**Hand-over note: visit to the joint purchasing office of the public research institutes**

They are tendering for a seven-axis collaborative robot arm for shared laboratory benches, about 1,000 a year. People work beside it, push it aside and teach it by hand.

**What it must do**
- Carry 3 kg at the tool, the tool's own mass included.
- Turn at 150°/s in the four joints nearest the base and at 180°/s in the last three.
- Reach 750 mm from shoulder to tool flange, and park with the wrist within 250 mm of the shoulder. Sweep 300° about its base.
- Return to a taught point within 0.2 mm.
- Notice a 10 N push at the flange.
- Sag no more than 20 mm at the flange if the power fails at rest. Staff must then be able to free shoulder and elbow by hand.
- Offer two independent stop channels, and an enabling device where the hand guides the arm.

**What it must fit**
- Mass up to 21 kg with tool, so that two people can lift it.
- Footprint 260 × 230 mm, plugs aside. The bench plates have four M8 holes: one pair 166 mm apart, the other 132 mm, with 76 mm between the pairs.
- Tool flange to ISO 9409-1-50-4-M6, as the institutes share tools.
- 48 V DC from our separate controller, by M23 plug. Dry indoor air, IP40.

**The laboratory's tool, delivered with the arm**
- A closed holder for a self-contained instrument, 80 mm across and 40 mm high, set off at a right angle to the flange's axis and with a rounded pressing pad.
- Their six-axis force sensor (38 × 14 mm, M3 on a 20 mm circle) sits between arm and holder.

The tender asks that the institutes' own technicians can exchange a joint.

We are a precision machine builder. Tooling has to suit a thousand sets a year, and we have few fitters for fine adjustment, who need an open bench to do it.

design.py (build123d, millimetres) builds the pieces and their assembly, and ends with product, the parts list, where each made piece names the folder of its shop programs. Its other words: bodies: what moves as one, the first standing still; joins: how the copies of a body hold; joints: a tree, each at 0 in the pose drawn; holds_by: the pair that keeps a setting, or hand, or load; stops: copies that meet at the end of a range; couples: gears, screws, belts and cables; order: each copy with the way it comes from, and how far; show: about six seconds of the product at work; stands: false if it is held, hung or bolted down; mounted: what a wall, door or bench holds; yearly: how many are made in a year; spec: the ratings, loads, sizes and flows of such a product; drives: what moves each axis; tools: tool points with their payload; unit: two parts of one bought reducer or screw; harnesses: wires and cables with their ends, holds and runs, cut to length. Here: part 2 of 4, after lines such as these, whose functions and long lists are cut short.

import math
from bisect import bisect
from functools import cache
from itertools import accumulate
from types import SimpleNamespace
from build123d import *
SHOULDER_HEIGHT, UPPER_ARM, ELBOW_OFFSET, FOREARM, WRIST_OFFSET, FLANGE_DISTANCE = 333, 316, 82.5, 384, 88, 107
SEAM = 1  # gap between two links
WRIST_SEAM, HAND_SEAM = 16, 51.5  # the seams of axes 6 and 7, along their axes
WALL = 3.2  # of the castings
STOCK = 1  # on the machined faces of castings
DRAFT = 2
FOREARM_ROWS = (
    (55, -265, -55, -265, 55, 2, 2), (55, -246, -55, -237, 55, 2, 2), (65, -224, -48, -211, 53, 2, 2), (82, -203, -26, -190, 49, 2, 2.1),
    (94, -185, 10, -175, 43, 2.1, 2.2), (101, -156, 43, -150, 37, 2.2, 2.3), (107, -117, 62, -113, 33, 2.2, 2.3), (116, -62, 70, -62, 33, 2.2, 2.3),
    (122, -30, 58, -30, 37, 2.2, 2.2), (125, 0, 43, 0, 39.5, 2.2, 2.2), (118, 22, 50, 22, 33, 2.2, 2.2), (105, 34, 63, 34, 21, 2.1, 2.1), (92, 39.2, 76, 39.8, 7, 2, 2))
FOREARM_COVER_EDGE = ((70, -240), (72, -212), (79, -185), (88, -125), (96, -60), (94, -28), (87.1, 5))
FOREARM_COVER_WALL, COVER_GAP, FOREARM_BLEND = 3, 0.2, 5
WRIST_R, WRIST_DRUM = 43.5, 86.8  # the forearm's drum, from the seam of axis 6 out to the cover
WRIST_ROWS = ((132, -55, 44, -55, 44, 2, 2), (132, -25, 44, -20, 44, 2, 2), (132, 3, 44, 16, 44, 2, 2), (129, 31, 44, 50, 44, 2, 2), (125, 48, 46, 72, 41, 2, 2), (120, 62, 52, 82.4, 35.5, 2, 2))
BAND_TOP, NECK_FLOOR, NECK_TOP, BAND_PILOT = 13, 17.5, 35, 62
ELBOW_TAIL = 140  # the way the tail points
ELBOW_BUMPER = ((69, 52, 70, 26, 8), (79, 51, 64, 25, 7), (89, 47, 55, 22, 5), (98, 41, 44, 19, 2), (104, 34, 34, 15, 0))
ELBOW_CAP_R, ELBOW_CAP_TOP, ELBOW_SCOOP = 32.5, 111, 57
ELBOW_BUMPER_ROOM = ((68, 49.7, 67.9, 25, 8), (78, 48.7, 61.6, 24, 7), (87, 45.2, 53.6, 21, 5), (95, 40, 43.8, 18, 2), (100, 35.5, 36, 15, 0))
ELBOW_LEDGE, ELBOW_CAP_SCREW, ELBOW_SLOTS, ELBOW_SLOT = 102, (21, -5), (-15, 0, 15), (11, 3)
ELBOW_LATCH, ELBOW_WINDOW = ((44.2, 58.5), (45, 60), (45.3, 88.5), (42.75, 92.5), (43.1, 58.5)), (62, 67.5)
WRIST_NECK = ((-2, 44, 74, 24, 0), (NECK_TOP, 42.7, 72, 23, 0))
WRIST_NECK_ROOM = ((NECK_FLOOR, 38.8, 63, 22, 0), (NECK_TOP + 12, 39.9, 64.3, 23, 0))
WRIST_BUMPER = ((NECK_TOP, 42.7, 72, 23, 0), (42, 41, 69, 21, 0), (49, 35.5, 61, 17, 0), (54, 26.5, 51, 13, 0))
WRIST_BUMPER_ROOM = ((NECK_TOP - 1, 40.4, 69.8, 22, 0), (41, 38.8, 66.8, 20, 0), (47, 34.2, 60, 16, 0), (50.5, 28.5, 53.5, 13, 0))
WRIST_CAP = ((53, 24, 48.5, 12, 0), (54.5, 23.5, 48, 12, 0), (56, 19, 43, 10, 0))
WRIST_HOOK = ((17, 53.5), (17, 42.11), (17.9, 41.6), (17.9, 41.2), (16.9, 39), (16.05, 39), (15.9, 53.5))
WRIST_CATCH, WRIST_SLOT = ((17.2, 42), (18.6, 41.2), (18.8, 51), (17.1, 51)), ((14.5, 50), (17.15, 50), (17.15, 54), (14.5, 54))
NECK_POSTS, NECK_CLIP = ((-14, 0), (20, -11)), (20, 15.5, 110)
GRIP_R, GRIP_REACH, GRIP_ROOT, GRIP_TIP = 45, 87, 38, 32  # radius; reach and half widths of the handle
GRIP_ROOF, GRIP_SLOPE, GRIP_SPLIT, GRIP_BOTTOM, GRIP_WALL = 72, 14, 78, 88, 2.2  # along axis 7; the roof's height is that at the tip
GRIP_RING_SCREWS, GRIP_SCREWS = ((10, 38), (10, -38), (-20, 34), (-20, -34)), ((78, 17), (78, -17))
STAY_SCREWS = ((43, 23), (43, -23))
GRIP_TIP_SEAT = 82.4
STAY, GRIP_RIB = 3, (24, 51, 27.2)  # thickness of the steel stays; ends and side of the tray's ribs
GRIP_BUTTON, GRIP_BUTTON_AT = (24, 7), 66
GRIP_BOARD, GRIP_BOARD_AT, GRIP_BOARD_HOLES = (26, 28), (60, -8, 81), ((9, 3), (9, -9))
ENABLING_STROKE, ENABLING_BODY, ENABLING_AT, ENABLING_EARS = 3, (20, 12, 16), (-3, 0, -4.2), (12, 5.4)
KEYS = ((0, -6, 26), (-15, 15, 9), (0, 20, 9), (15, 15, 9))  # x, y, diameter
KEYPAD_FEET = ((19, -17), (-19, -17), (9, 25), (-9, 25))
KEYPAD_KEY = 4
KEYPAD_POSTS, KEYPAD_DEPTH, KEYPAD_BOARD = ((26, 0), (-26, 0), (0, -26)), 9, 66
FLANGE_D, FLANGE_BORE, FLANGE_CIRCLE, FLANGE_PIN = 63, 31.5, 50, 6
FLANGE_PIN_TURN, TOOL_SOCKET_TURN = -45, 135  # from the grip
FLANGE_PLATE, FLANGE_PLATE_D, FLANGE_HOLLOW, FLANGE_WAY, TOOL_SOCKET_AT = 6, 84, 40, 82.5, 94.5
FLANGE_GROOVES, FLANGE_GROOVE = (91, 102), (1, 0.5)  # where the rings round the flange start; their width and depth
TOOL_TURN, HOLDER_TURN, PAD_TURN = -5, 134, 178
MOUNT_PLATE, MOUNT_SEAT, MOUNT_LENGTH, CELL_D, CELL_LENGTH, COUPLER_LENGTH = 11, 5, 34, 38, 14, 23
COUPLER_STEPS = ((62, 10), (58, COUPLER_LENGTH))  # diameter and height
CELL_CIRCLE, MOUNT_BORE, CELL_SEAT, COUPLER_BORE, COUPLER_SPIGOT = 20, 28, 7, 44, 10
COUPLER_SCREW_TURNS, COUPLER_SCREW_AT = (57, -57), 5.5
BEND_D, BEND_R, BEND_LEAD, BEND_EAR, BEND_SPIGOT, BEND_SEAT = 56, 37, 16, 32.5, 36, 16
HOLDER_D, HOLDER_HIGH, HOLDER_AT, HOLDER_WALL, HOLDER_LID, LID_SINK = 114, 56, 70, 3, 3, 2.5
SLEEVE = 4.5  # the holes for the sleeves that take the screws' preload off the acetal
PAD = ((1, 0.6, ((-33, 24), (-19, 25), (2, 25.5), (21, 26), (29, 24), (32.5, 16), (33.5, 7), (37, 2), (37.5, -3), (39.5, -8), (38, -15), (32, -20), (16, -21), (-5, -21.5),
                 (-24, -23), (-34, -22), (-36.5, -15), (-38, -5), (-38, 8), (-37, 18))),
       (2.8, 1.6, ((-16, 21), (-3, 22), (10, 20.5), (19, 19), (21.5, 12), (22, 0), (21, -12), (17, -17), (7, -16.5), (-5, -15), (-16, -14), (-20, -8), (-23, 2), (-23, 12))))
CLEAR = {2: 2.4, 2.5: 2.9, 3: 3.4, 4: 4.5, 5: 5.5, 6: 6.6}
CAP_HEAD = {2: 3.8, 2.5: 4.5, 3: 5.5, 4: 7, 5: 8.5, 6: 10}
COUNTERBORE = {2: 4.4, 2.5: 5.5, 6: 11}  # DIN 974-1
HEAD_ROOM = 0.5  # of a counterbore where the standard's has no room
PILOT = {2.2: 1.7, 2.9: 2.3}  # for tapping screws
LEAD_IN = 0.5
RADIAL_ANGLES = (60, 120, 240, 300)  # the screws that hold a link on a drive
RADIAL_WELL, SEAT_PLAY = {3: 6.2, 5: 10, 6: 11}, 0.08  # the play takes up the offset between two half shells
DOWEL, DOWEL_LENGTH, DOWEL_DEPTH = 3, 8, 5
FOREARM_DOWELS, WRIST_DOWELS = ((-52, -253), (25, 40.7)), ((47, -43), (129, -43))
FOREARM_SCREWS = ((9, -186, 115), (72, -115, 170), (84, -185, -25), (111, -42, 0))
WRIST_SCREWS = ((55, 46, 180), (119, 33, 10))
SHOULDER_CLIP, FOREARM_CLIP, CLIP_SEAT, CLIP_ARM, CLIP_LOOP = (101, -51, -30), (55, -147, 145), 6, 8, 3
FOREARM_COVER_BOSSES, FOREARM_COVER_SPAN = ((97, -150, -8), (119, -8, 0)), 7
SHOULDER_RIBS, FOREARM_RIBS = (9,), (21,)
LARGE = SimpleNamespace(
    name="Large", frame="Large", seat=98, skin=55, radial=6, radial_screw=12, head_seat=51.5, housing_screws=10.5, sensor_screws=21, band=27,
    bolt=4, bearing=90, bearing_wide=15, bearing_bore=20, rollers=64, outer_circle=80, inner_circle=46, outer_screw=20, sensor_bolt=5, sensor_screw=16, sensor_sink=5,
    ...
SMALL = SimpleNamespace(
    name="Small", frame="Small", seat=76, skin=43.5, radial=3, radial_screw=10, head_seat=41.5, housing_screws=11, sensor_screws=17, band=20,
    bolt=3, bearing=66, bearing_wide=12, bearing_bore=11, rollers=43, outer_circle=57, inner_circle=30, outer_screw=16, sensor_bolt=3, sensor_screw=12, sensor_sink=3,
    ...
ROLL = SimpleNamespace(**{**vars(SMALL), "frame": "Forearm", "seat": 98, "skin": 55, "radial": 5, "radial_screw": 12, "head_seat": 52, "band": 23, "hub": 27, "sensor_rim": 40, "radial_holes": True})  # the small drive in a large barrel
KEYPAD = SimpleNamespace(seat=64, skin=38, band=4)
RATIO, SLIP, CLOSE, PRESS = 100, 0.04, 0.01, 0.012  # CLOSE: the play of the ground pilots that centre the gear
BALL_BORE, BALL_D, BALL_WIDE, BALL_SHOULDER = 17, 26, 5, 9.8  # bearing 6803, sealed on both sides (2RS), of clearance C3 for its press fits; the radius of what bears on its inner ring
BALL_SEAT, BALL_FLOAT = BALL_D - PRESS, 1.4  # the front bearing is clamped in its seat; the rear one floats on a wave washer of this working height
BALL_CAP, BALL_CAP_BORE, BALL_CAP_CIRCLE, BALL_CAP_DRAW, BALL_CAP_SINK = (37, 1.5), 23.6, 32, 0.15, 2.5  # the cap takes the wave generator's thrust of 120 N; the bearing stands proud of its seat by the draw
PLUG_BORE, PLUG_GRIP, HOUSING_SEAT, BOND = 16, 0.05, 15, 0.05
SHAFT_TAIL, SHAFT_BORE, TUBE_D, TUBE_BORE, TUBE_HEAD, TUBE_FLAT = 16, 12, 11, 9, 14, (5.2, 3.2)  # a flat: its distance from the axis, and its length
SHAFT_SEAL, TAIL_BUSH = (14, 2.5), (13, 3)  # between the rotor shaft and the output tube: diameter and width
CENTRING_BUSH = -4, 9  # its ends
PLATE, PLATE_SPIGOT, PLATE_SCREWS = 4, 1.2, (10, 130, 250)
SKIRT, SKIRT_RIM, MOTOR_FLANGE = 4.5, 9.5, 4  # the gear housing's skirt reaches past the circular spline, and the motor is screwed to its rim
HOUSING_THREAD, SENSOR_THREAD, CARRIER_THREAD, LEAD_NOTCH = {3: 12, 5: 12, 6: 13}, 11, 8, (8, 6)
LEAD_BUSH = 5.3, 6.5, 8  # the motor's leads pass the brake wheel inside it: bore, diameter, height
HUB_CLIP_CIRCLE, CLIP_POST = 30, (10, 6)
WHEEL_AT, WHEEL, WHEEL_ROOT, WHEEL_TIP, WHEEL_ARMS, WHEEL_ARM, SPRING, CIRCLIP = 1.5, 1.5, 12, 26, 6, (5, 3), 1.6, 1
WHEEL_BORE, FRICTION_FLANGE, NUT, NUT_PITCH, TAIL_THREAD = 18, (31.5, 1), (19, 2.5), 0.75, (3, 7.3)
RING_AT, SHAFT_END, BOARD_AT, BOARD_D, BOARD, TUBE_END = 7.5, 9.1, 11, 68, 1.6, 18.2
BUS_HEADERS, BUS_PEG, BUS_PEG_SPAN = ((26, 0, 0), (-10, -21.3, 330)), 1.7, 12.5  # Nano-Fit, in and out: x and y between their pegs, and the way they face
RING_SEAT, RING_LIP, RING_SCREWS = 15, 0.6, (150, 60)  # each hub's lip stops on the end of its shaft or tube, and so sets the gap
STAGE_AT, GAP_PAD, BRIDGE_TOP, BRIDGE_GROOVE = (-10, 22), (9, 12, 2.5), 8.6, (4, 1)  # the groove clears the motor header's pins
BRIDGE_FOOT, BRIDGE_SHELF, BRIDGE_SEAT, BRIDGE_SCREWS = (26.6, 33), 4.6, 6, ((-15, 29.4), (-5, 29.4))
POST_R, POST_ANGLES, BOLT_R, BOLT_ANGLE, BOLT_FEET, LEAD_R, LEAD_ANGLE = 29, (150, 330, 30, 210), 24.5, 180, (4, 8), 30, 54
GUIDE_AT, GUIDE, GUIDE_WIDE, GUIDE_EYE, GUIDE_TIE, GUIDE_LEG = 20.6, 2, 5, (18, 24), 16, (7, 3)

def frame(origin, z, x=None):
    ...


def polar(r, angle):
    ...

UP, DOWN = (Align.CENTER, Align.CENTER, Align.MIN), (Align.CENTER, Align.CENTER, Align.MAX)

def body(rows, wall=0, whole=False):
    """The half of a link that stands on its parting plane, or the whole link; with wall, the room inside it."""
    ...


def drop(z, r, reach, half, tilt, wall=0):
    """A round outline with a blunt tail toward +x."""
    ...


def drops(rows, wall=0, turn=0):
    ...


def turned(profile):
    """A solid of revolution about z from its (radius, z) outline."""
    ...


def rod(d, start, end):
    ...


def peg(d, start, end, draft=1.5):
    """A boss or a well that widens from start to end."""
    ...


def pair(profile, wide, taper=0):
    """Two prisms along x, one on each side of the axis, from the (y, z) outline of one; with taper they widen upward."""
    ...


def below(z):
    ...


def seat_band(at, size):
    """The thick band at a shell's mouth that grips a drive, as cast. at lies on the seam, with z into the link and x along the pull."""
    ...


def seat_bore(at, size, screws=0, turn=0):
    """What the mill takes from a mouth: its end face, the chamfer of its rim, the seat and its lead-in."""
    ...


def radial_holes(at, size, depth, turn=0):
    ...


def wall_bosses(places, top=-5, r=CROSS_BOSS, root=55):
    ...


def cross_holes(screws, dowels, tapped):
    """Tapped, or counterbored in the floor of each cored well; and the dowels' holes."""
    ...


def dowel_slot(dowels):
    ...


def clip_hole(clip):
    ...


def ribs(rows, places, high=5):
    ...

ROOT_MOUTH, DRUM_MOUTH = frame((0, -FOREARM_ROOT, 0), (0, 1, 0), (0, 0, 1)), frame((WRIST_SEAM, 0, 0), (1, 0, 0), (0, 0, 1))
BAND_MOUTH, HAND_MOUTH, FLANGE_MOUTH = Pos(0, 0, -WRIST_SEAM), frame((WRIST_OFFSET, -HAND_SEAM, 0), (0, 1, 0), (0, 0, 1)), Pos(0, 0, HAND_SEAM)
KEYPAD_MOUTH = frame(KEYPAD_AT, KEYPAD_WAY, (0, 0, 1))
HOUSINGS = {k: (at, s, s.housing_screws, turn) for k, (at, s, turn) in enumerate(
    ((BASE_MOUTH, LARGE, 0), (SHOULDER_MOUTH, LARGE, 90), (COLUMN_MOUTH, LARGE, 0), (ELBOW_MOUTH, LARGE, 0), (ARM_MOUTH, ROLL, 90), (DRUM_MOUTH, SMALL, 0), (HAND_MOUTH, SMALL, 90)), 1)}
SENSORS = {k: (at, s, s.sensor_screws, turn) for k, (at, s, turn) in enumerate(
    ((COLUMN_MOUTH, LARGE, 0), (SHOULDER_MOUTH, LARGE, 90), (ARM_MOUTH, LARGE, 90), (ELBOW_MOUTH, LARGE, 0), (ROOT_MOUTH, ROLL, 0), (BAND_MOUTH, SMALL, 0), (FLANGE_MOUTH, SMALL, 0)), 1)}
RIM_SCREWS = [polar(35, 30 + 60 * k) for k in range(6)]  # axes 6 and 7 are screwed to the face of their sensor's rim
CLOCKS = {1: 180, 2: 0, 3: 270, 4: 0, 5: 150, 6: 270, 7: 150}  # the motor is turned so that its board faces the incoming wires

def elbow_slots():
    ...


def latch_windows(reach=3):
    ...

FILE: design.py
def make_elbow_bumper():
    ledge, floor = ELBOW_LEDGE, ELBOW_BUMPER_ROOM[-1][0]
    with BuildPart() as bumper:
        add(drops(ELBOW_BUMPER, turn=ELBOW_TAIL))
        add(drops(ELBOW_BUMPER_ROOM, turn=ELBOW_TAIL), mode=Mode.SUBTRACT)
        add([latch.rotate(Axis.Z, ELBOW_TAIL) for latch in pair(ELBOW_LATCH, 13, 0.7)])
        add([peg(2 * ELBOW_CAP_R + 0.6, (0, 0, ledge), (0, 0, ledge + 5)), elbow_slots(), *latch_windows()], mode=Mode.SUBTRACT)
        with BuildSketch(Plane.XY.offset(floor - 1)):  # the hand hole, with a notch under the cap's gate and a lug for its screw
            Circle(ELBOW_CAP_R - 3)
            RectangleRounded(ELBOW_CAP_R + 0.2, 5, 1, align=(Align.MIN, Align.CENTER))
            with Locations(Pos(*ELBOW_CAP_SCREW)):
                SlotCenterPoint((6, 0), (0, 0), 10, mode=Mode.SUBTRACT)
        extrude(amount=4, mode=Mode.SUBTRACT)
        add(peg(6, (*ELBOW_CAP_SCREW, floor - 3.5), (*ELBOW_CAP_SCREW, floor + 1)))
        add(rod(PILOT[2.2], (*ELBOW_CAP_SCREW, floor - 4), (*ELBOW_CAP_SCREW, ledge + 1)), mode=Mode.SUBTRACT)
    return bumper.part


def make_elbow_cap():
    r, low, rim, top, wall = ELBOW_CAP_R, ELBOW_LEDGE, ELBOW_BUMPER[-1][0], ELBOW_CAP_TOP, 2
    ball = (r ** 2 + (top - rim) ** 2) / 2 / (top - rim)
    with BuildPart() as cap:
        with BuildSketch(Plane.XZ):
            with BuildLine():
                RadiusArc((0, top), (r - 0.1, rim), ball)
                Polyline((r - 0.1, rim), (r, low), (r - 2.5, low), (r - 2.7, low + 1))
                RadiusArc((r - 2.7, low + 1), (0, top - wall), wall - ball)
                Line((0, top - wall), (0, top))
            make_face()
        revolve(axis=Axis.Z)
        add(peg(9, (*ELBOW_CAP_SCREW, low), (*ELBOW_CAP_SCREW, top)) & Pos(0, 0, top - ball) * Solid.make_sphere(ball - 1))
        add([peg(6, (*ELBOW_CAP_SCREW, low + 1.5), (*ELBOW_CAP_SCREW, top)), rod(2.6, (*ELBOW_CAP_SCREW, low - 1), (*ELBOW_CAP_SCREW, top))], mode=Mode.SUBTRACT)
        with BuildSketch(Plane.XZ):  # the seam across its face
            Polygon((-2.2, top - 0.4), (-1.8, top - 0.4), (-1, top + 0.6), (-3, top + 0.6), align=None)
        revolve(axis=Axis((0, 0, top - ball), (1, 0, 0)), mode=Mode.SUBTRACT)
    return cap.part


# ---------------------------------------------------------------- link 5
def forearm_drum(wall=0):
    r, end = WRIST_R - wall, WRIST_DRUM - WRIST_SEAM - wall
    return DRUM_MOUTH * turned([(0, -3.5 - wall), (r, -3.5 - wall), (r, end - 2 * wall), (r - 12, end), (0, end)]).rotate(Axis.Z, 180)


def cover_screws():
    """Where the heads of the forearm cover's screws bear"""
    return [frame((x + 6.7, y, side * FOREARM_COVER_SPAN), (1, 0, 0), (0, 1, 0)) for side in (1, -1) for x, y, _ in FOREARM_COVER_BOSSES]


@cache
def forearm_skin():
    with BuildPart() as skin:
        add([body(FOREARM_ROWS), forearm_drum()])
        fillet(skin.edges().sort_by_distance((WRIST_DRUM - 20, *polar(WRIST_R, 150)))[0], FOREARM_BLEND)
    return skin.part


@cache
def forearm_room():
    with BuildPart() as room:
        add([body(FOREARM_ROWS, WALL), forearm_drum(WALL)])
        add([seat_band(ROOT_MOUTH, ROLL), seat_band(DRUM_MOUTH, SMALL)], mode=Mode.SUBTRACT)
        add(wall_bosses(FOREARM_SCREWS + FOREARM_COVER_BOSSES) + wall_bosses([FOREARM_CLIP], CLIP_SEAT, 4), mode=Mode.SUBTRACT)
        add(ribs(FOREARM_ROWS, FOREARM_RIBS), mode=Mode.SUBTRACT)
    return room.part


@cache
def forearm_casting():
    with BuildPart() as shell:
        add(forearm_skin())
        add(forearm_room(), mode=Mode.SUBTRACT)
        add(below(0), mode=Mode.SUBTRACT)
        add([seat_bore(*SENSORS[5]), seat_bore(*HOUSINGS[6])], mode=Mode.SUBTRACT)
        add(radial_holes(*SENSORS[5]) + radial_holes(*HOUSINGS[6]) + [at * rod(3, (0, 0, 0), (0, 0, -15)) for at in cover_screws()[:2]], mode=Mode.SUBTRACT)
    return shell.part


def make_forearm_front_shell():
    with BuildPart() as shell:
        add(forearm_casting())
        add(cross_holes(FOREARM_SCREWS, FOREARM_DOWELS, False), mode=Mode.SUBTRACT)
        extrude(dowel_slot(FOREARM_DOWELS), DOWEL_DEPTH, mode=Mode.SUBTRACT)
    return shell.part


def make_forearm_back_shell():
    with BuildPart() as shell:
        add(forearm_casting())
        add([*cross_holes(FOREARM_SCREWS, FOREARM_DOWELS, True), clip_hole(FOREARM_CLIP)], mode=Mode.SUBTRACT)
        mirror(about=Plane.XY, mode=Mode.REPLACE)
    return shell.part


def cover_side():
    """All that lies outside the forearm cover's edge."""
    with BuildPart() as side:
        with BuildSketch():
            with BuildLine():
                edge = Spline(*FOREARM_COVER_EDGE, tangents=[(0, 1), (0, 1)])
                Polyline(edge @ 1, ((edge @ 1).X, 80), (200, 80), (200, -280), ((edge @ 0).X, -280), edge @ 0)
            make_face()
        extrude(amount=100, both=True)
    return side.part


def cover_wells():
    return [at * turned([(0, -4), (1.7, -4), (1.7, 0), (3, 0), (3.2, 6), (0, 6)]) for at in cover_screws()]


def make_forearm_cover():
    with BuildPart() as cover:
        add(body(FOREARM_ROWS, -COVER_GAP - FOREARM_COVER_WALL, True))
        add(cover_side(), mode=Mode.INTERSECT)
        add(body(FOREARM_ROWS, -COVER_GAP, True), mode=Mode.SUBTRACT)
        add(cover_wells(), mode=Mode.SUBTRACT)
    return cover.part


# ---------------------------------------------------------------- link 6
def band_room(stock=0):
    """The step under the neck in which the band and the forearm's drum lie."""
    with BuildPart() as step:
        with BuildSketch(Plane.XY.offset(BAND_TOP - stock)):
            Circle(WRIST_R + 0.3 - stock)
            with Locations((-20 - stock, 0)):
                Rectangle(100, 120)
        extrude(amount=20, dir=(0, 0, -1), taper=-DRAFT * bool(stock))
    return step.part


def neck_room():
    return drops(WRIST_NECK_ROOM).cut(*[peg(7, (x, y, NECK_TOP), (x, y, BAND_TOP), DRAFT) for x, y in NECK_POSTS])


@cache
def wrist_room():
    with BuildPart() as room:
        add(body(WRIST_ROWS, WALL))
        add(KEYPAD_MOUTH * rod(KEYPAD.seat - 2 * STOCK + 1, (0, 0, -6), (0, 0, 6)))
        add([seat_band(HAND_MOUTH, SMALL), seat_band(KEYPAD_MOUTH, KEYPAD), below(-4)], mode=Mode.SUBTRACT)
        add(wall_bosses(WRIST_SCREWS), mode=Mode.SUBTRACT)
    return room.part


def make_wrist_housing():
    with BuildPart() as housing:
        add([body(WRIST_ROWS), drops(WRIST_NECK).cut(band_room())])
        add(wrist_room(), mode=Mode.SUBTRACT)
        add(neck_room(), mode=Mode.SUBTRACT)
        add(below(0), mode=Mode.SUBTRACT)
        add([seat_bore(*HOUSINGS[7]), seat_bore(KEYPAD_MOUTH, KEYPAD), rod(BAND_PILOT, (0, 0, 0), (0, 0, BAND_TOP + 1.5))], mode=Mode.SUBTRACT)
        add(KEYPAD_MOUTH * rod(KEYPAD_KEY, (KEYPAD.seat / 2 - 0.5, 0, 0), (KEYPAD.seat / 2 - 0.5, 0, KEYPAD.band)), mode=Mode.SUBTRACT)  # clocks the bezel
        add(radial_holes(*HOUSINGS[7]) + cross_holes(WRIST_SCREWS, WRIST_DOWELS, True), mode=Mode.SUBTRACT)
        add([rod(20, (0, 0, 0), (0, 0, NECK_FLOOR + 1)), *(rod(CLEAR[3], (x, y, 0), (x, y, NECK_FLOOR + 1)) for x, y in RIM_SCREWS)], mode=Mode.SUBTRACT)
        add([rod(3, (x, y, NECK_TOP - 9), (x, y, NECK_TOP + 1)) for x, y in NECK_POSTS] + [rod(3, (*NECK_CLIP[:2], BAND_TOP), (*NECK_CLIP[:2], NECK_FLOOR + 1))], mode=Mode.SUBTRACT)
    return housing.part


def make_wrist_shell():
    with BuildPart() as shell:
        add(body(WRIST_ROWS))
        add(wrist_room(), mode=Mode.SUBTRACT)
        add(below(0), mode=Mode.SUBTRACT)
        add([seat_bore(*HOUSINGS[7]), seat_bore(KEYPAD_MOUTH, KEYPAD)], mode=Mode.SUBTRACT)
        add(radial_holes(*HOUSINGS[7]) + cross_holes(WRIST_SCREWS, WRIST_DOWELS, False), mode=Mode.SUBTRACT)
        extrude(dowel_slot(WRIST_DOWELS), DOWEL_DEPTH, mode=Mode.SUBTRACT)
        mirror(about=Plane.XY, mode=Mode.REPLACE)
    return shell.part


def broken(*corners):
    """A turned outline from its corners (radius, z); a third number breaks that corner."""
    out = []
    for k, (r, z, *c) in enumerate(corners):
        for other in (corners[k - 1], corners[(k + 1) % len(corners)]) if c else ():
            share = c[0] / math.dist((r, z), other[:2])
            out.append((r + (other[0] - r) * share, z + (other[1] - z) * share))
        out += [] if c else [(r, z)]
    return out


def section(profile):
    """A turned outline as the sketch that is revolved."""
    return Face(Wire.make_polygon([(r, 0, z) for r, z in profile]))


def band_profile():
    low, seat, r = SEAM / 2 - WRIST_SEAM, SMALL.face - WRIST_SEAM, SMALL.seat / 2
    return broken((r, low, LEAD_IN), (WRIST_R, low, LEAD_IN), (WRIST_R, BAND_TOP, 0.3), (BAND_PILOT / 2 - SLIP, BAND_TOP), (BAND_PILOT / 2 - SLIP, BAND_TOP + 1.3, 0.3),
                  (28, BAND_TOP + 1.3, 0.3), (28, seat, 0.3), (r, seat))


def make_wrist_band():
    with BuildPart() as band:
        revolve(section(band_profile()), Axis.Z)
        with Locations(*RIM_SCREWS):
            add(rod(CLEAR[3], (0, 0, 0), (0, 0, BAND_TOP + 1)), mode=Mode.SUBTRACT)
    return band.part


def wrist_cap_seat():
    z, r, reach, half, _ = WRIST_CAP[0]
    gate = peg(4, (1.2 - r, 0, z - 0.5), (1.2 - r, 0, z + 3))  # room for the mark of the cap's gate
    return [drops(((z, r + 0.2, reach + 0.2, half, 0), (z + 4, r + 0.5, reach + 0.5, half, 0))), gate, *(peg(6, (x, y, NECK_TOP + 2), (x, y, z + 1), 1) for x, y in NECK_POSTS)]


def hand_drum():
    return rod(2 * WRIST_ROWS[0][4] + 0.8, (WRIST_OFFSET, -50, 0), (WRIST_OFFSET, 50, 0))


def make_wrist_bumper():
    with BuildPart() as bumper:
        add(drops(WRIST_BUMPER))
        add([drops(WRIST_BUMPER_ROOM), hand_drum()], mode=Mode.SUBTRACT)
        add([peg(9, (x, y, NECK_TOP), (x, y, WRIST_CAP[0][0] - 1), 1) for x, y in NECK_POSTS])
        add(pair(WRIST_CATCH, 8, 1))
        add(wrist_cap_seat() + pair(WRIST_SLOT, 9), mode=Mode.SUBTRACT)
        with Locations(*NECK_POSTS):
            Hole(CLEAR[3] / 2)
    return bumper.part


def make_wrist_cap():
    with BuildPart() as cap:
        loft([Face(drop(*row)) for row in WRIST_CAP], ruled=True)
        add(pair(WRIST_HOOK, 7, 1))
    return cap.part


# The keypad lies in its mouth's frame, with z into the wrist
def make_keypad_bezel():
    """The wrist's two halves close between its rim and its bead."""
    r, face = KEYPAD.seat / 2, SEAM / 2
    with BuildPart() as bezel:
        revolve(section([(0, face - 2.2), (r + 4.2, face - 2.2), (r + 4.4, face), (r - 0.1, face), (r - 0.1, 5.1), (r + 0.8, 5.8), (r + 0.7, KEYPAD_DEPTH - 1), (r - 1.6, KEYPAD_DEPTH - 1), (r - 1.8, face), (0, face)]), Axis.Z)
        fillet(bezel.edges().group_by(Axis.Z)[0].filter_by(GeomType.CIRCLE), 1.5)
        add(rod(KEYPAD_KEY - 0.5, (r - 0.5, 0, 0), (r - 0.5, 0, KEYPAD.band - 0.5)).split(Plane.YZ.offset(r - 0.5)))
        add([peg(4.8, (x, y, KEYPAD_DEPTH), (x, y, 0), 1) for x, y in KEYPAD_POSTS])
        add([rod(PILOT[2.2], (x, y, KEYPAD_DEPTH), (x, y, KEYPAD_DEPTH - 6)) for x, y in KEYPAD_POSTS], mode=Mode.SUBTRACT)
        add([peg(d + 0.6, (x, y, face - 3), (x, y, face + 1)) for x, y, d in KEYS], mode=Mode.SUBTRACT)
    return bezel.part


KEY_SWITCHES = [(KEYS[0][0] + x, KEYS[0][1] + y) for x, y in (polar(8, 90 * k) for k in range(4))] + [key[:2] for key in KEYS[1:]]


def make_keypad():
    face = SEAM / 2
    with BuildPart() as mat:
        with BuildSketch(Plane.XY.offset(face)):
            Circle(KEYPAD.seat / 2 - 2.2)
            with Locations(*KEYPAD_POSTS):
                Circle(2.45, mode=Mode.SUBTRACT)
        extrude(amount=1.2)
        add([peg(d - 0.2, (x, y, face - 3.4), (x, y, face + 0.5)) for x, y, d in KEYS])
        add([peg(3, (x, y, KEYPAD_DEPTH - 2.2), (x, y, face + 0.5), 5) for x, y in KEY_SWITCHES])  # stems that press the switches
        add([peg(3, (x, y, KEYPAD_DEPTH), (x, y, face + 0.5), 5) for x, y in KEYPAD_FEET])
    return mat.part


# ---------------------------------------------------------------- link 7
FLANGE_SEAT = HAND_SEAM + SMALL.face
FLANGE_HOLES, FLANGE_PIN_AT = [polar(FLANGE_CIRCLE / 2, 90 * k) for k in range(4)], polar(FLANGE_CIRCLE / 2, FLANGE_PIN_TURN)
TOOL_SOCKET = Rot(0, 0, TOOL_SOCKET_TURN) * frame((FLANGE_D / 2 - 1, 0, TOOL_SOCKET_AT), (1, 0, 0), (0, -1, 0))


def flange_profile():
    top, plate, r = FLANGE_DISTANCE, FLANGE_SEAT + FLANGE_PLATE, SMALL.seat / 2
    return broken((r, FLANGE_SEAT - 2, LEAD_IN), (FLANGE_PLATE_D / 2, FLANGE_SEAT - 2, LEAD_IN), (FLANGE_PLATE_D / 2, plate, LEAD_IN), (FLANGE_D / 2, plate), (FLANGE_D / 2, top, 1),
                  (FLANGE_BORE / 2, top, LEAD_IN), (FLANGE_BORE / 2, top - 7, LEAD_IN), (FLANGE_HOLLOW / 2, top - 7), (FLANGE_HOLLOW / 2, FLANGE_SEAT + 1, LEAD_IN),
                  (29, FLANGE_SEAT + 1), (29, FLANGE_SEAT), (r, FLANGE_SEAT))


def make_tool_flange():
    top, wide, floor = FLANGE_DISTANCE, FLANGE_GROOVE[0], FLANGE_D / 2 - FLANGE_GROOVE[1]
    with BuildPart() as flange:
        revolve(section(flange_profile()), Axis.Z)
        add([turned([(floor, z), (floor + 1, z), (floor + 1, z + wide), (floor, z + wide)]) for z in FLANGE_GROOVES], mode=Mode.SUBTRACT)
        add([rod(6, (x, y, top), (x, y, top - 14)) for x, y in FLANGE_HOLES] + [rod(FLANGE_PIN, (*FLANGE_PIN_AT, top), (*FLANGE_PIN_AT, top - 7))], mode=Mode.SUBTRACT)
        add([rod(CLEAR[3], (x, y, FLANGE_SEAT), (x, y, FLANGE_SEAT + FLANGE_PLATE)) for x, y in RIM_SCREWS], mode=Mode.SUBTRACT)
        add([rod(2.5, (x, y, FLANGE_SEAT + 1.1), (x, y, FLANGE_SEAT + FLANGE_PLATE)) for x, y in GRIP_RING_SCREWS], mode=Mode.SUBTRACT)
        add(rod(7, (0, 0, FLANGE_WAY), (FLANGE_D, 0, FLANGE_WAY)), mode=Mode.SUBTRACT)  # the wires' way to the grip
        add(TOOL_SOCKET * turned([(0, -13), (4, -13), (4, 0), (6, 0), (6, 3), (0, 3)]), mode=Mode.SUBTRACT)
    return flange.part


def grip_sketch(wall=0, ring=True):
    with BuildSketch() as outline:
        Polygon((15, wall - GRIP_ROOT), (GRIP_REACH - wall, wall - GRIP_TIP), (GRIP_REACH - wall, GRIP_TIP - wall), (15, GRIP_ROOT - wall), align=None)
        fillet(outline.vertices().group_by(Axis.X)[-1], 7 - wall)
        if ring:
            Circle(GRIP_R - wall)
            fillet(outline.vertices().filter_by(lambda v: 15 < v.X < GRIP_R), 4 + wall)
    return Pos(0, 0, GRIP_SPLIT) * outline.sketch


def button_place(side):
    slope = (GRIP_ROOT - GRIP_TIP) / (GRIP_REACH - 15)
    return frame((GRIP_BUTTON_AT, side * (GRIP_TIP + slope * (GRIP_REACH - GRIP_BUTTON_AT)), GRIP_SPLIT), (slope, side, 0), (1, -side * slope, 0))


def button_notches():
    with BuildPart() as notches:
        with BuildSketch(*[Plane(button_place(side)) for side in (1, -1)]):
            SlotOverall(GRIP_BUTTON[0] + 0.4, GRIP_BUTTON[1] + 0.4)
        extrude(amount=GRIP_WALL + 0.6, both=True)
    return notches.part


def tray_body(wall=0):
    with BuildPart() as tray:
        extrude(grip_sketch(wall), GRIP_BOTTOM - GRIP_SPLIT - wall, taper=DRAFT)
        fillet(tray.edges().group_by(Axis.Z)[-1], 3.5 - wall)
    return tray.part


def tray_wells():
    seat = FLANGE_SEAT + FLANGE_PLATE
    return [peg(5, (x, y, z), (x, y, GRIP_BOTTOM + 1)) for places, z in ((GRIP_RING_SCREWS, seat + 2.5), (GRIP_SCREWS, GRIP_TIP_SEAT), (STAY_SCREWS, seat + STAY + 2.5)) for x, y in places]


STAYS = [frame((*root, FLANGE_SEAT + FLANGE_PLATE), (0, 0, 1), Vector(tip) - Vector(root)) for root, tip in zip(RIM_SCREWS[::5], STAY_SCREWS)]
STAY_SPAN = math.dist(RIM_SCREWS[0], STAY_SCREWS[0])


def stay_sketch():
    with BuildSketch() as outline:
        Polygon((-2.9, -6.2), (STAY_SPAN + 3, -3), (STAY_SPAN + 3, 3), (-2.9, 6.2), align=None)
        fillet(outline.vertices(), 2.5)
    return outline.sketch


def make_grip_stay():
    """Takes the hand's force from the handle to the flange"""
    with BuildPart() as stay:
        extrude(stay_sketch(), STAY)
        Hole(CLEAR[3] / 2)
        with Locations((STAY_SPAN, 0)):
            Hole(2.7 / 2)
    return stay.part


EAR_SEAT = GRIP_SPLIT - GRIP_BOARD_AT[2]
EAR_HOLES = [(ENABLING_AT[0] + side * ENABLING_EARS[0] / 2, EAR_SEAT, ENABLING_AT[2] - ENABLING_BODY[2] - ENABLING_EARS[1] / 2) for side in (1, -1)]
# The tray's bosses for the board, and for the enabling switch, which they also back against the hand.
GRIP_BOSSES = [(GRIP_BOARD_AT[0] + x, GRIP_BOARD_AT[1] - y) for x, y in GRIP_BOARD_HOLES] + [tuple((button_place(1) * Pos(*at)).position)[:2] for at in EAR_HOLES]


def make_grip_tray():
    seat, floor = FLANGE_SEAT + FLANGE_PLATE, GRIP_BOTTOM - GRIP_WALL
    with BuildPart() as tray:
        add(tray_body())
        add(tray_body(GRIP_WALL), mode=Mode.SUBTRACT)
        add([peg(8, (x, y, seat), (x, y, floor + 0.5)) for x, y in GRIP_RING_SCREWS] + [peg(8, (x, y, GRIP_SPLIT), (x, y, floor + 0.5)) for x, y in GRIP_SCREWS])
        add([peg(8, (x, y, seat + STAY), (x, y, floor + 0.5)) for x, y in STAY_SCREWS])
        start, end, y = GRIP_RIB
        add([Pos((start + end) / 2, 0) * rib for rib in pair([(y + 0.2, seat + 0.5), (y + 1.6, seat + 0.5), (y + 1.8, floor + 0.5), (y - 0.6, floor + 0.5)], end - start, 1)])
        add([peg(4.8, (x, y, GRIP_BOARD_AT[2]), (x, y, floor + 0.5)) for x, y in GRIP_BOSSES])
        add([*tray_wells(), button_notches(), peg(FLANGE_D + 0.4, (0, 0, floor - 1), (0, 0, GRIP_BOTTOM + 1))], mode=Mode.SUBTRACT)
        add([rod(PILOT[2.2], (x, y, GRIP_BOARD_AT[2]), (x, y, floor + 0.8)) for x, y in GRIP_BOSSES], mode=Mode.SUBTRACT)
        with Locations(*GRIP_RING_SCREWS, *GRIP_SCREWS, *STAY_SCREWS):
            Hole(2.7 / 2)
    return tray.part


def hood_body(wall=0):
    with BuildPart() as hood:
        extrude(grip_sketch(wall, False), 24, dir=(0, 0, -1), taper=DRAFT)
        split(bisect_by=Plane(Pos(GRIP_REACH, 0, GRIP_ROOF + wall) * Rot(0, -GRIP_SLOPE, 0)))
        fillet(hood.faces().sort_by(lambda f: f.normal_at().Z)[0].edges().filter_by(lambda e: e.center().X > 20), 3 - wall)
        add(peg(2 * (GRIP_R - wall), (0, 0, GRIP_SPLIT), (0, 0, HAND_SEAM + SEAM / 2 - bool(wall)), -DRAFT))
    return hood.part


def make_grip_hood():
    roof = lambda x: GRIP_ROOF - (GRIP_REACH - x) * math.tan(math.radians(GRIP_SLOPE))
    with BuildPart() as hood:
        add(hood_body())
        add(hood_body(GRIP_WALL), mode=Mode.SUBTRACT)
        add([peg(5, (x, y, z), (x, y, roof(x) + 1.2), 1) for places, z in ((GRIP_SCREWS, GRIP_SPLIT), (STAY_SCREWS, FLANGE_SEAT + FLANGE_PLATE)) for x, y in places])
        add([button_notches(), *(rod(PILOT[2.2], (x, y, GRIP_SPLIT + 1), (x, y, GRIP_SPLIT - deep)) for places, deep in ((GRIP_SCREWS, 5.7), (STAY_SCREWS, 8)) for x, y in places)], mode=Mode.SUBTRACT)
    return hood.part


def make_grip_button():
    with BuildPart() as button:
        with BuildSketch(Plane.XY.offset(-GRIP_WALL - 0.35)):
            SlotOverall(*GRIP_BUTTON)
        extrude(amount=GRIP_WALL + 1.75, taper=1)
        fillet(button.edges().group_by(Axis.Z)[-1], 1)
        with BuildSketch(Plane.XY.offset(-GRIP_WALL - 0.35)):  # the rim that keeps it in, and the stem to the switch
            SlotOverall(GRIP_BUTTON[0] + 2.5, GRIP_BUTTON[1] + 2.5)
        extrude(amount=-1.2)
        add(peg(2.2, (0, 0, -11.3), (0, 0, -GRIP_WALL - 1), 3))
    return button.part


# ---------------------------------------------------------------- tool
CELL_HOLES = [polar(CELL_CIRCLE / 2, 90 * k) for k in range(4)]
BEND_END = frame((0, -BEND_R, BEND_LEAD + BEND_R), (0, -1, 0), (1, 0, 0)) * Rot(0, 0, -HOLDER_TURN)
HOLDER = BEND_END * frame((0, 0, HOLDER_AT), (0, 1, 0), (1, 0, 0))  # z is the holder's axis; its neck points to +y
NECK_SCREWS = [frame((side * (BEND_D / 2 - 1), HOLDER_AT - 6, z), (side, 0, 0), (0, 1, 0)) for side in (1, -1) for z in (9, -9)]
BEND_SCREWS = [BEND_END * Pos(side * 23, 0, -BEND_SEAT) * Rot(180, 0, 0) for side in (1, -1)]
COUPLER_SCREWS = [Rot(0, 0, turn) * frame((COUPLER_STEPS[1][0] / 2 - 1.5, 0, -COUPLER_SCREW_AT), (1, 0, 0), (0, 0, 1)) for turn in COUPLER_SCREW_TURNS]  # from the elbow's foot
LID_SCREWS = [polar(HOLDER_D / 2 - 6, 45 + 90 * k) for k in range(4)]


def mount_profile():
    r, neck, bore, spigot = FLANGE_D / 2, CELL_D / 2, MOUNT_BORE / 2, FLANGE_BORE / 2 - 0.05
    return broken((bore, -4, 0.3), (spigot, -4, LEAD_IN), (spigot, 0), (r, 0, LEAD_IN), (r, MOUNT_PLATE, 0.3), (neck, MOUNT_PLATE), (neck, MOUNT_LENGTH, 0.3),
                  (6, MOUNT_LENGTH, 0.3), (6, MOUNT_LENGTH - CELL_SEAT, 0.3), (bore, MOUNT_LENGTH - CELL_SEAT))


MOUNT_HOLES = [polar(CELL_CIRCLE / 2, TOOL_TURN + 90 * k) for k in range(4)]


def make_tool_mount():
    with BuildPart() as mount:
        revolve(section(mount_profile()), Axis.Z)
        with Locations(*[(x, y, MOUNT_PLATE) for x, y in FLANGE_HOLES]):
            CounterBoreHole(CLEAR[6] / 2, COUNTERBORE[6] / 2, MOUNT_PLATE - MOUNT_SEAT)
        add(holes(CLEAR[3], MOUNT_HOLES, 0, MOUNT_LENGTH) + holes(FLANGE_PIN, [FLANGE_PIN_AT], 0, MOUNT_PLATE), mode=Mode.SUBTRACT)
    return mount.part


def eared_sketch(d):
    with BuildSketch() as outline:
        Circle(d / 2)
        SlotCenterToCenter(2 * BEND_EAR, 9)
        offset(amount=4.2)
        offset(amount=-4.2)
    return outline.sketch


def make_tool_coupler():
    with BuildPart() as coupler:
        for d, high in COUPLER_STEPS:
            extrude(eared_sketch(d), high)
        with Locations((0, 0, COUPLER_LENGTH)):
            CounterBoreHole(6, COUPLER_BORE / 2, COUPLER_LENGTH - CELL_SEAT)
        with Locations(*CELL_HOLES):
            Hole(SLEEVE / 2)
        with Locations((BEND_EAR, 0), (-BEND_EAR, 0)):
            Hole(PILOT[2.9] / 2)
        add([Pos(0, 0, COUPLER_LENGTH) * at * turned([(0, -7), (1.3, -7), (1.3, 0), (2.5, 0), (2.5, 3), (0, 3)]) for at in COUPLER_SCREWS], mode=Mode.SUBTRACT)
    return coupler.part

def make_tool_elbow():
    with BuildPart() as elbow:
        with BuildLine() as bend:
            Line((0, 0, 0), (0, 0, BEND_LEAD))
            TangentArc((0, 0, BEND_LEAD), BEND_END.position, tangent=(0, 0, 1))
        with BuildSketch(Plane.XY.rotated((0, 0, -90))):
            Circle(BEND_D / 2)
        sweep(path=bend.wire())
        with BuildSketch(Plane.XY.rotated((0, 0, -90))):
            RectangleRounded(35, BEND_D - 7, 16)
        hollow = sweep(path=bend.wire().trim(0, 0.95), mode=Mode.PRIVATE)
        add(hollow.cut(*[at * rod(10, (0, 0, -BEND_SEAT), (0, 0, 50)) for at in BEND_SCREWS]), mode=Mode.SUBTRACT)  # walls stay round the screws' wells
        extrude(eared_sketch(BEND_D + 2), 5)
        add(turned(broken((8, 0), (COUPLER_BORE / 2 - 0.15, 0), (COUPLER_BORE / 2 - 0.15, -COUPLER_SPIGOT, 1), (8, -COUPLER_SPIGOT))))
        add([at * rod(PILOT[2.2], (0, 0, 0), (0, 0, -21)) for at in COUPLER_SCREWS], mode=Mode.SUBTRACT)
        add(BEND_END * turned(broken((8, 0), (BEND_SPIGOT / 2 - 0.15, 0), (BEND_SPIGOT / 2 - 0.15, 11, 1), (8, 11))))
        add([rod(16, (0, 0, 0), (0, 0, 6)), BEND_END * rod(16, (0, 0, 0), (0, 0, -8)), *(HOLDER * at * rod(PILOT[2.9], (0, 0, 0), (0, 0, -20)) for at in NECK_SCREWS)], mode=Mode.SUBTRACT)
        add([rod(3.3, (x, 0, 0), (x, 0, 5)) for x in (BEND_EAR, -BEND_EAR)], mode=Mode.SUBTRACT)
        add([at * turned([(0, -BEND_SEAT), (1.65, -BEND_SEAT), (1.65, 0), (3.4, 0), (3.4, 50), (0, 50)]) for at in BEND_SCREWS], mode=Mode.SUBTRACT)
    return elbow.part


def holder_sketch():
    with BuildSketch() as outline:
        Circle(HOLDER_D / 2)
        Rectangle(BEND_D, HOLDER_AT, align=(Align.CENTER, Align.MIN))
        fillet(outline.vertices().filter_by(lambda v: 10 < v.Y < HOLDER_D / 2), 18)
    return outline.sketch


def holder_pocket():
    with BuildSketch() as pocket:
        Circle(HOLDER_D / 2 - HOLDER_WALL)
        with PolarLocations(HOLDER_D / 2 - 6, 4, 45):
            SlotCenterPoint((3, 0), (0, 0), 9, mode=Mode.SUBTRACT)
        offset(amount=-8.5)
        offset(amount=8.5)
    return pocket.sketch


def make_tool_holder():
    half = HOLDER_HIGH / 2
    with BuildPart() as holder:
        extrude(holder_sketch(), half, both=True)
        extrude(Pos(0, 0, HOLDER_WALL - half) * holder_pocket(), HOLDER_HIGH, dir=(0, 0, 1), mode=Mode.SUBTRACT)
        add([rod(HOLDER_D - 3.6, (0, 0, half - HOLDER_LID - LID_SINK), (0, 0, half)), rod(BEND_SPIGOT, (0, HOLDER_AT, 0), (0, HOLDER_AT - 12, 0))], mode=Mode.SUBTRACT)
        add([rod(PILOT[2.9], (x, y, half), (x, y, half - 13 - LID_SINK)) for x, y in LID_SCREWS] + [rod(PILOT[2.9], (x, HOLDER_AT, 0), (x, HOLDER_AT - 11, 0)) for x in (23, -23)], mode=Mode.SUBTRACT)
        add([at * turned([(0, -14), (1.65, -14), (1.65, 0), (3, 0), (3, 3), (0, 3)]) for at in NECK_SCREWS], mode=Mode.SUBTRACT)
    return holder.part


def make_holder_lid():
    with BuildPart() as lid:
        Cylinder(HOLDER_D / 2 - 2, HOLDER_LID, align=UP)
        with Locations(*LID_SCREWS):
            Hole(1.65)
    return lid.part


def pad_layer(thick, edge, outline):
    with BuildPart() as layer:
        with BuildSketch(Plane.YZ):
            with BuildLine():
                Spline(*outline, periodic=True)
            make_face()
        extrude(amount=HOLDER_D, dir=(1, 0, 0))
        Cylinder(HOLDER_D / 2 + thick, HOLDER_D, rotation=(0, 0, 180), mode=Mode.INTERSECT)
        fillet(layer.faces().filter_by(GeomType.CYLINDER)[0].edges(), edge)
    return layer.part


def make_tool_block():
    with BuildPart() as block:
        add([pad_layer(*layer) for layer in PAD])
        Cylinder(HOLDER_D / 2 + BOND, HOLDER_D, rotation=(0, 0, 180), mode=Mode.SUBTRACT)
    return block.part


# ---------------------------------------------------------------- drive: made pieces
def circle_of(d, count, first=0):
    return [polar(d / 2, first + 360 / count * k) for k in range(count)]


def outer_holes(s):
    return circle_of(s.outer_circle, 6, 30)


def spline_holes(s):
    return circle_of(s.spline_circle, s.spline_holes, 180 / s.spline_holes if s is LARGE else 0)


def motor_holes(s, housing=False):
    """In the motor, or in the gear housing, where the same holes serve all axes of that size."""
    count, first = s.motor_holes
    return circle_of(s.motor_circle, count, first + housing * next(CLOCKS[k] for k in CLOCKS if HOUSINGS[k][1] is s))


def inner_holes(s):
    return circle_of(s.inner_circle, 8, 22.5)


def boss_holes(s):
    return circle_of(s.boss_circle, s.boss_holes)


def plate_holes(s, side=1):
    """In the end plate, or with side -1 in the stator carrier, which faces the other way."""
    return [polar(s.plate_circle / 2, side * angle) for angle in PLATE_SCREWS]


def holes(d, places, z0, z1):
    return [rod(d, (x, y, z0), (x, y, z1)) for x, y in places]


def radial_threads(s, z, depth):
    return [rod(s.radial, (*polar(s.seat / 2 + 1, angle), z), (*polar(s.seat / 2 - depth, angle), z)) for angle in RADIAL_ANGLES]


def gear_housing_profile(s):
    """The seat that the link grips, a lip round the output bearing, and a skirt round the circular spline and the stator carrier."""
    lip, seat, skirt, cup, end = s.bearing / 2, (s.seat - SEAT_PLAY) / 2, s.spline / 2, round(s.teeth + 1.6) / 2, s.skirt_end
    return broken((lip, 3, LEAD_IN), (lip + 2, 3, 0.3), (lip + 2, -SEAM), (seat, -SEAM, LEAD_IN), (seat, -HOUSING_SEAT, 0.3), (s.flange / 2, -HOUSING_SEAT), (s.flange / 2, end, 0.3),
                  (skirt, end, 0.8), (skirt, -s.cup), (cup, -s.cup, 0.3), (cup, -1), (s.rollers / 2 + 3, -1), (s.rollers / 2 + 3, 0), (lip, 0))


SKIRT_WAIST = LARGE.spline / 2 + 2.5, -HOUSING_SEAT, LARGE.skirt_end + SKIRT_RIM  # between the large housing's seat and its rim: radius and ends


def make_gear_housing(s):
    waist, front, back = SKIRT_WAIST
    with BuildPart() as housing:
        revolve(section(gear_housing_profile(s)), Axis.Z)
        if s is LARGE:
            add(turned([(waist, front), (waist + 6, front), (waist + 6, back), (waist, back)]), mode=Mode.SUBTRACT)
        add(holes(s.motor_bolt, motor_holes(s, True), s.skirt_end, s.skirt_end + s.motor_thread), mode=Mode.SUBTRACT)
        add(holes(s.bolt, outer_holes(s), 0, -3 * s.bolt) + radial_threads(s, -s.housing_screws, HOUSING_THREAD[s.radial]), mode=Mode.SUBTRACT)
        add(holes(CLEAR[s.bolt], spline_holes(s), 0, -s.cup), mode=Mode.SUBTRACT)
        add(holes(CAP_HEAD[s.bolt] + HEAD_ROOM, spline_holes(s), 0, -s.spline_sink), mode=Mode.SUBTRACT)
    return housing.part


def seal_groove(s):
    """Radius of its floor, its front wall, and its width."""
    return s.spline / 2 - 0.8 * s.cord, s.spline_back - 1.2, 1.5 if s.cord == 1 else 2


def carrier_profile(s):
    """Its flange stops on the gear housing's skirt, and its face stays clear of the circular spline."""
    spigot, barrel, wall, coils = (s.spline - CLOSE) / 2, s.barrel / 2, s.front_ball + BALL_CAP_DRAW, s.stator / 2 - s.rim + 0.8
    hub, face = s.teeth / 2 - 1, s.spline_back - 0.2
    flange = [(s.flange / 2, s.motor_seat, 0.3), (barrel, s.motor_seat)] if s is LARGE else []
    return broken((BALL_D / 2 - 1.5, s.spline_back, 0.3), (hub, s.spline_back), (hub, face), (spigot, face, 0.4), (spigot, s.skirt_end), (s.flange / 2, s.skirt_end, 0.3), *flange,
                  (barrel, s.barrel_end, 0.3), ((s.stator + BOND) / 2, s.barrel_end, 0.3),
                  ((s.stator + BOND) / 2, s.stack_at), (coils, s.stack_at), (coils, wall), (BALL_SEAT / 2, wall, 0.3), (BALL_SEAT / 2, s.front_ball + BALL_WIDE), (BALL_D / 2 - 1.5, s.front_ball + BALL_WIDE))


BALL_CAP_SCREWS = circle_of(BALL_CAP_CIRCLE, 3)


def make_bearing_cap():
    with BuildPart() as cap:
        Cylinder(BALL_CAP[0] / 2, BALL_CAP[1], align=UP)
        Hole(BALL_CAP_BORE / 2)
        with Locations(*BALL_CAP_SCREWS):
            Hole(2 / 2)
    return cap.part


def make_stator_carrier(s):
    floor, front, wide = seal_groove(s)
    with BuildPart() as carrier:
        revolve(section(carrier_profile(s)), Axis.Z)
        add(turned([(floor, front), (floor + 3, front), (floor + 3, front - wide), (floor, front - wide)]), mode=Mode.SUBTRACT)
        add(holes(CLEAR[s.motor_bolt], motor_holes(s), s.skirt_end, s.motor_seat) + holes(2.5, plate_holes(s, -1), s.barrel_end, s.barrel_end + CARRIER_THREAD), mode=Mode.SUBTRACT)
        with Locations(*[(x, y, s.spline_back) for x, y in BALL_CAP_SCREWS]):
            CounterBoreHole(CLEAR[2] / 2, COUNTERBORE[2] / 2, BALL_CAP_SINK)
        if s is not LARGE:  # a notch for the motor's leads
            with BuildSketch(Plane.XY.offset(s.barrel_end)):
                with Locations(polar(LEAD_R, -LEAD_ANGLE)):
                    Rectangle(14, LEAD_NOTCH[0], rotation=-LEAD_ANGLE)
            extrude(amount=LEAD_NOTCH[1], mode=Mode.SUBTRACT)
    return carrier.part


POSTS = [polar(POST_R, angle) for angle in POST_ANGLES]
LEAD_HOLE = polar(LEAD_R, LEAD_ANGLE)
BOLT = Rot(0, 0, BOLT_ANGLE) * Pos(BOLT_R, 0, 0)
BOLT_SCREWS = [tuple((BOLT * Pos(BOLT_FEET[0], side * BOLT_FEET[1])).position)[:2] for side in (1, -1)]


def plate_threads(s):
    return [*POSTS, *BOLT_SCREWS, *(BRIDGE_SCREWS if s is LARGE else ())]


def plate_wells(s):
    """The small motor's screws go in through its end plate: places and diameter."""
    return [(x, -y) for x, y in motor_holes(s)], CAP_HEAD[s.motor_bolt] + HEAD_ROOM


def end_plate_profile(s):
    """Its back is z = 0."""
    spigot, front, boss = (s.stator + BOND - CLOSE) / 2, -PLATE - PLATE_SPIGOT, -1 - BALL_FLOAT - BALL_WIDE
    return broken((BALL_D / 2 - 1.5, 0, 0.3), (s.plate / 2, 0, 0.3), (s.plate / 2, -PLATE, 0.3), (spigot, -PLATE), (spigot, front, 0.3), (16, front), (16, boss, 0.3), ((BALL_D + PRESS) / 2, boss, 0.3), ((BALL_D + PRESS) / 2, -1), (BALL_D / 2 - 1.5, -1))


def make_end_plate(s):
    with BuildPart() as plate:
        revolve(section(end_plate_profile(s)), Axis.Z)
        for places, d in ((plate_holes(s), 2.7), (plate_threads(s), 2.5), ([LEAD_HOLE], LEAD_BUSH[1]), *[plate_wells(s)] * (s is not LARGE)):
            with Locations(*places):
                Hole(d / 2)
    return plate.part


def shaft_groove(s):
    """For the wave generator's circlip (DIN 471): the floor's diameter, and the groove's walls."""
    return 15.2, -s.cup, CIRCLIP + 0.1 - s.cup


def shaft_profile(s):
    journal, tail, tip, seat, bore = (BALL_BORE + PRESS) / 2, (SHAFT_TAIL - SLIP) / 2, (RING_SEAT - SLIP) / 2, (s.rotor - SLIP) / 2, SHAFT_BORE / 2
    nose, rotor, rear_ball, threaded, end = s.nose, s.stack_at + 2, s.back + 1 + BALL_FLOAT + BALL_WIDE, s.back - TAIL_THREAD[1], s.back - SHAFT_END
    plug, step, shoulder = (PLUG_BORE + PLUG_GRIP) / 2, s.front_ball + BALL_WIDE - 0.2, rear_ball - BALL_WIDE + 0.2
    seal, bush = SHAFT_SEAL[0] / 2, TAIL_BUSH[0] / 2
    return broken((bush, end, 0.2), (bush, end + TAIL_BUSH[1]), (bore, end + TAIL_BUSH[1]), (bore, nose - SHAFT_SEAL[1]), (seal, nose - SHAFT_SEAL[1]), (seal, nose, 0.3),
                  (plug, nose, LEAD_IN), (plug, step), (journal, step - 0.8), (journal, s.front_ball), (BALL_SHOULDER, s.front_ball), (BALL_SHOULDER, rotor + 1.5), (seat + 1.5, rotor + 1.5, 0.3), (seat + 1.5, rotor), (seat, rotor),
                  (seat, rotor - s.stack - 4, LEAD_IN), (BALL_SHOULDER, rotor - s.stack - 4), (BALL_SHOULDER, rear_ball), (journal, rear_ball), (journal, shoulder, 0.3), (tail, shoulder),
                  (tail, threaded + tail - tip), (tip, threaded), (tip, end, 0.2))


def make_rotor_shaft(s):
    floor, low, high = shaft_groove(s)
    with BuildPart() as shaft:
        revolve(section(shaft_profile(s)), Axis.Z)
        add(turned([(floor / 2, low), (9, low), (9, high), (floor / 2, high)]), mode=Mode.SUBTRACT)
    return shaft.part


def tube_profile(s):
    """It keeps the wires off the rotor shaft, carries the output's encoder disc, and is the small flexspline's pilot. The shaft's lip seal and tail bush run on it.
    Its head stops on the centring bush or the small output bearing; the torque sensor slips over the head, and comes off with its screws."""
    end, r, head, shoulder = s.back - TUBE_END, TUBE_D / 2 - CLOSE, TUBE_HEAD / 2 - CLOSE, CENTRING_BUSH[1] if s is LARGE else s.bearing_wide
    return broken((TUBE_BORE / 2, s.face, 0.3), (head, s.face, LEAD_IN), (head, shoulder), (r, shoulder), (r, end, 0.3), (TUBE_BORE / 2, end, 0.2))


def make_output_tube(s):
    with BuildPart() as tube:
        revolve(section(tube_profile(s)), Axis.Z)
        with Locations(*[Rot(0, 0, -angle) * Pos(TUBE_FLAT[0] + 1, 0, s.back - TUBE_END) for angle in RING_SCREWS]):
            Box(2, TUBE_D, TUBE_FLAT[1], align=UP, mode=Mode.SUBTRACT)
    return tube.part


def centring_bush_profile():
    """Pressed into the large output bearing; its nose centres the flexspline before that is screwed down."""
    (nose, top), bore, seat, pilot = CENTRING_BUSH, TUBE_D / 2, (LARGE.bearing_bore + 2 * PRESS) / 2, (LARGE.bearing_bore - CLOSE) / 2
    return broken((bore, top), (seat, top), (seat, 1), (pilot, 0.5), (pilot, nose, LEAD_IN), (bore, nose, 0.3))


def make_centring_bush():
    with BuildPart() as bush:
        revolve(section(centring_bush_profile()), Axis.Z)
    return bush.part


HUB_CLIP_HOLES = circle_of(HUB_CLIP_CIRCLE, 4, 45)


def sensor_bore(s):
    return TUBE_HEAD + 0.5 * (s is LARGE)


def sensor_profile(s):
    """The hub bears on the output bearing's inner ring; the large one is centred in it by a spigot, the small ones by the tube."""
    rim, low, bore, pad, pilot, nose = (s.seat - SEAT_PLAY) / 2, s.bearing_wide, sensor_bore(s) / 2, s.rollers / 2 - 3, (s.bearing_bore - SLIP) / 2, CENTRING_BUSH[1] + 1
    spigot = [(pilot, low), (pilot, nose, LEAD_IN), (bore, nose, 0.3)] if s is LARGE else [(bore, low, 0.3)]
    return broken((bore, s.face, 0.3), (rim, s.face, 0.3), (rim, low + 1, LEAD_IN), (pad, low + 1), (pad, low), *spigot)


def sensor_window(s):
    """Middle radius, width and start angle of the four windows that leave the spokes."""
    r, wide = (s.hub + s.sensor_rim) / 2, s.sensor_rim - s.hub
    return r, wide, math.degrees(math.asin((wide + s.spoke) / 2 / r))


def make_torque_sensor(s):
    r, wide, start = sensor_window(s)
    with BuildPart() as sensor:
        revolve(section(sensor_profile(s)), Axis.Z)
        with BuildSketch():
            for k in range(4):
                SlotArc(Edge.make_circle(r, start_angle=90 * k + start, end_angle=90 * k + 90 - start), wide)
        extrude(amount=s.face, dir=(0, 0, 1), mode=Mode.SUBTRACT)
        with Locations(*[(x, y, s.face) for x, y in inner_holes(s)]):
            CounterBoreHole(CLEAR[s.sensor_bolt] / 2, (CAP_HEAD[s.sensor_bolt] + HEAD_ROOM) / 2, s.sensor_sink)
        add(holes(3, HUB_CLIP_HOLES, 0, s.face), mode=Mode.SUBTRACT)
        add(radial_threads(s, s.sensor_screws, SENSOR_THREAD) if s.radial_holes else holes(3, RIM_SCREWS, 0, s.face), mode=Mode.SUBTRACT)
    return sensor.part


def wheel_sketch():
    """The pin meets an arm's straight flank. The arms are springs: one takes up the wheel's own 0.06 to 0.08 J while the clutch starts to slip."""
    root, tip = (wide / 2 for wide in WHEEL_ARM)
    with BuildSketch() as star:
        Circle(WHEEL_ROOT)
        with PolarLocations(0, WHEEL_ARMS, BOLT_ANGLE + 180 / WHEEL_ARMS):
            Polygon((WHEEL_ROOT - 1, -root), (WHEEL_TIP, -tip), (WHEEL_TIP, tip), (WHEEL_ROOT - 1, root), align=None)
        fillet(star.vertices().filter_by(lambda v: math.hypot(v.X, v.Y) < WHEEL_ROOT + 1), 3)
        fillet(star.vertices().filter_by(lambda v: math.hypot(v.X, v.Y) > WHEEL_TIP), 0.6)
        Circle(WHEEL_BORE / 2, mode=Mode.SUBTRACT)
    return star.sketch


def make_brake_wheel():
    with BuildPart() as wheel:
        extrude(wheel_sketch(), WHEEL)
    return wheel.part


def friction_band_profile():
    """The slip clutch: the brake wheel runs on its hub and is sprung against its flange; its foot stands on the rear bearing's inner ring.
    The nut is turned until the wheel slips at 1.35 N m (0.21 in the small drives), within 7%, and is then locked: 135 and 21 N m at the joints, over their
    peaks of 87 and 12, and under the 157 and 28 that the gears bear again and again. At a friction of 0.15 on radii of 15 and 8.5 that takes 380 and 60 N."""
    bore, hub, rim, back, foot = SHAFT_TAIL / 2, (WHEEL_BORE - 2 * SLIP) / 2, FRICTION_FLANGE[0] / 2, -FRICTION_FLANGE[1], -WHEEL_AT - 1 - BALL_FLOAT
    return broken((bore, WHEEL, 0.2), (hub, WHEEL, 0.2), (hub, 0), (rim, 0), (rim, back, 0.1), (BALL_SHOULDER, back), (BALL_SHOULDER, foot), (bore, foot))


def make_friction_band():
    with BuildPart() as band:
        revolve(section(friction_band_profile()), Axis.Z)
    return band.part


GAP_PADS = [(STAGE_AT[0] + side * (BRIDGE_GROOVE[0] + GAP_PAD[0]) / 2, STAGE_AT[1]) for side in (1, -1)]
BRIDGE_LENGTH = 2 * GAP_PAD[0] + BRIDGE_GROOVE[0]


def bridge_outline():
    """Its foot stands outside the brake wheel, and its shelf reaches in over it: (y, z)."""
    (inner, outer), edge = BRIDGE_FOOT, STAGE_AT[1] - GAP_PAD[1] / 2
    return [(inner, 0), (outer, 0), (outer, BRIDGE_TOP), (edge, BRIDGE_TOP), (edge, BRIDGE_SHELF), (inner, BRIDGE_SHELF)]


def make_heat_bridge():
    with BuildPart() as bridge:
        with BuildSketch(Plane.YZ.offset(STAGE_AT[0])):
            Polygon(*bridge_outline(), align=None)
        extrude(amount=BRIDGE_LENGTH / 2, both=True)
        with Locations((*STAGE_AT, BRIDGE_TOP)):
            Box(BRIDGE_GROOVE[0], 30, BRIDGE_GROOVE[1], align=DOWN, mode=Mode.SUBTRACT)
        with Locations(*[(x, y, BRIDGE_TOP) for x, y in BRIDGE_SCREWS]):
            CounterBoreHole(CLEAR[2.5] / 2, COUNTERBORE[2.5] / 2, BRIDGE_TOP - BRIDGE_SEAT)
    return bridge.part


def make_cable_guide():
    """Bridges the board between two posts. The wires are tied to its arms, and go down through its eye into the tube."""
    legs, foot = ((POST_R, 0), (-POST_R, 0)), BOARD_AT + BOARD - GUIDE_AT
    with BuildPart() as guide:
        with BuildSketch() as outline:
            Rectangle(2 * POST_R, GUIDE_WIDE)
            Circle(GUIDE_EYE[1] / 2)
            with Locations(*legs):
                Circle(GUIDE_LEG[0] / 2 + 0.3)
            fillet(outline.vertices().filter_by(lambda v: abs(v.Y) > 1), 2)
        extrude(amount=GUIDE, taper=DRAFT)
        add([peg(GUIDE_LEG[0], (x, y, foot), (x, y, 0), 1) for x, y in legs])
        Hole(GUIDE_EYE[0] / 2)
        fillet(guide.edges(Select.LAST).group_by(Axis.Z)[-1], 1)
        add([peg(CAP_HEAD[2.5] + HEAD_ROOM, (x, y, foot + GUIDE_LEG[1]), (x, y, GUIDE + 1), 1) for x, y in legs], mode=Mode.SUBTRACT)
        with Locations(*legs):
            Hole(CLEAR[2.5] / 2)
    return guide.part


# ---------------------------------------------------------------- boards
def drive_board_sketch(pegs):
    with BuildSketch() as outline:
        Circle(BOARD_D / 2)
        with Locations(BOLT):
            SlotCenterPoint((8, 0), (0, 0), 11.6, mode=Mode.SUBTRACT)
        with Locations(Pos(*LEAD_HOLE) * Rot(0, 0, LEAD_ANGLE)):
            SlotCenterPoint((8, 0), (-1, 0), 7, mode=Mode.SUBTRACT)
        Circle(TUBE_D / 2 + 1, mode=Mode.SUBTRACT)
        for x, y, turn in pegs:
            with Locations((x, y)), PolarLocations(BUS_PEG_SPAN / 2, 2, turn + 90):
                Circle(BUS_PEG / 2, mode=Mode.SUBTRACT)
    return outline.sketch
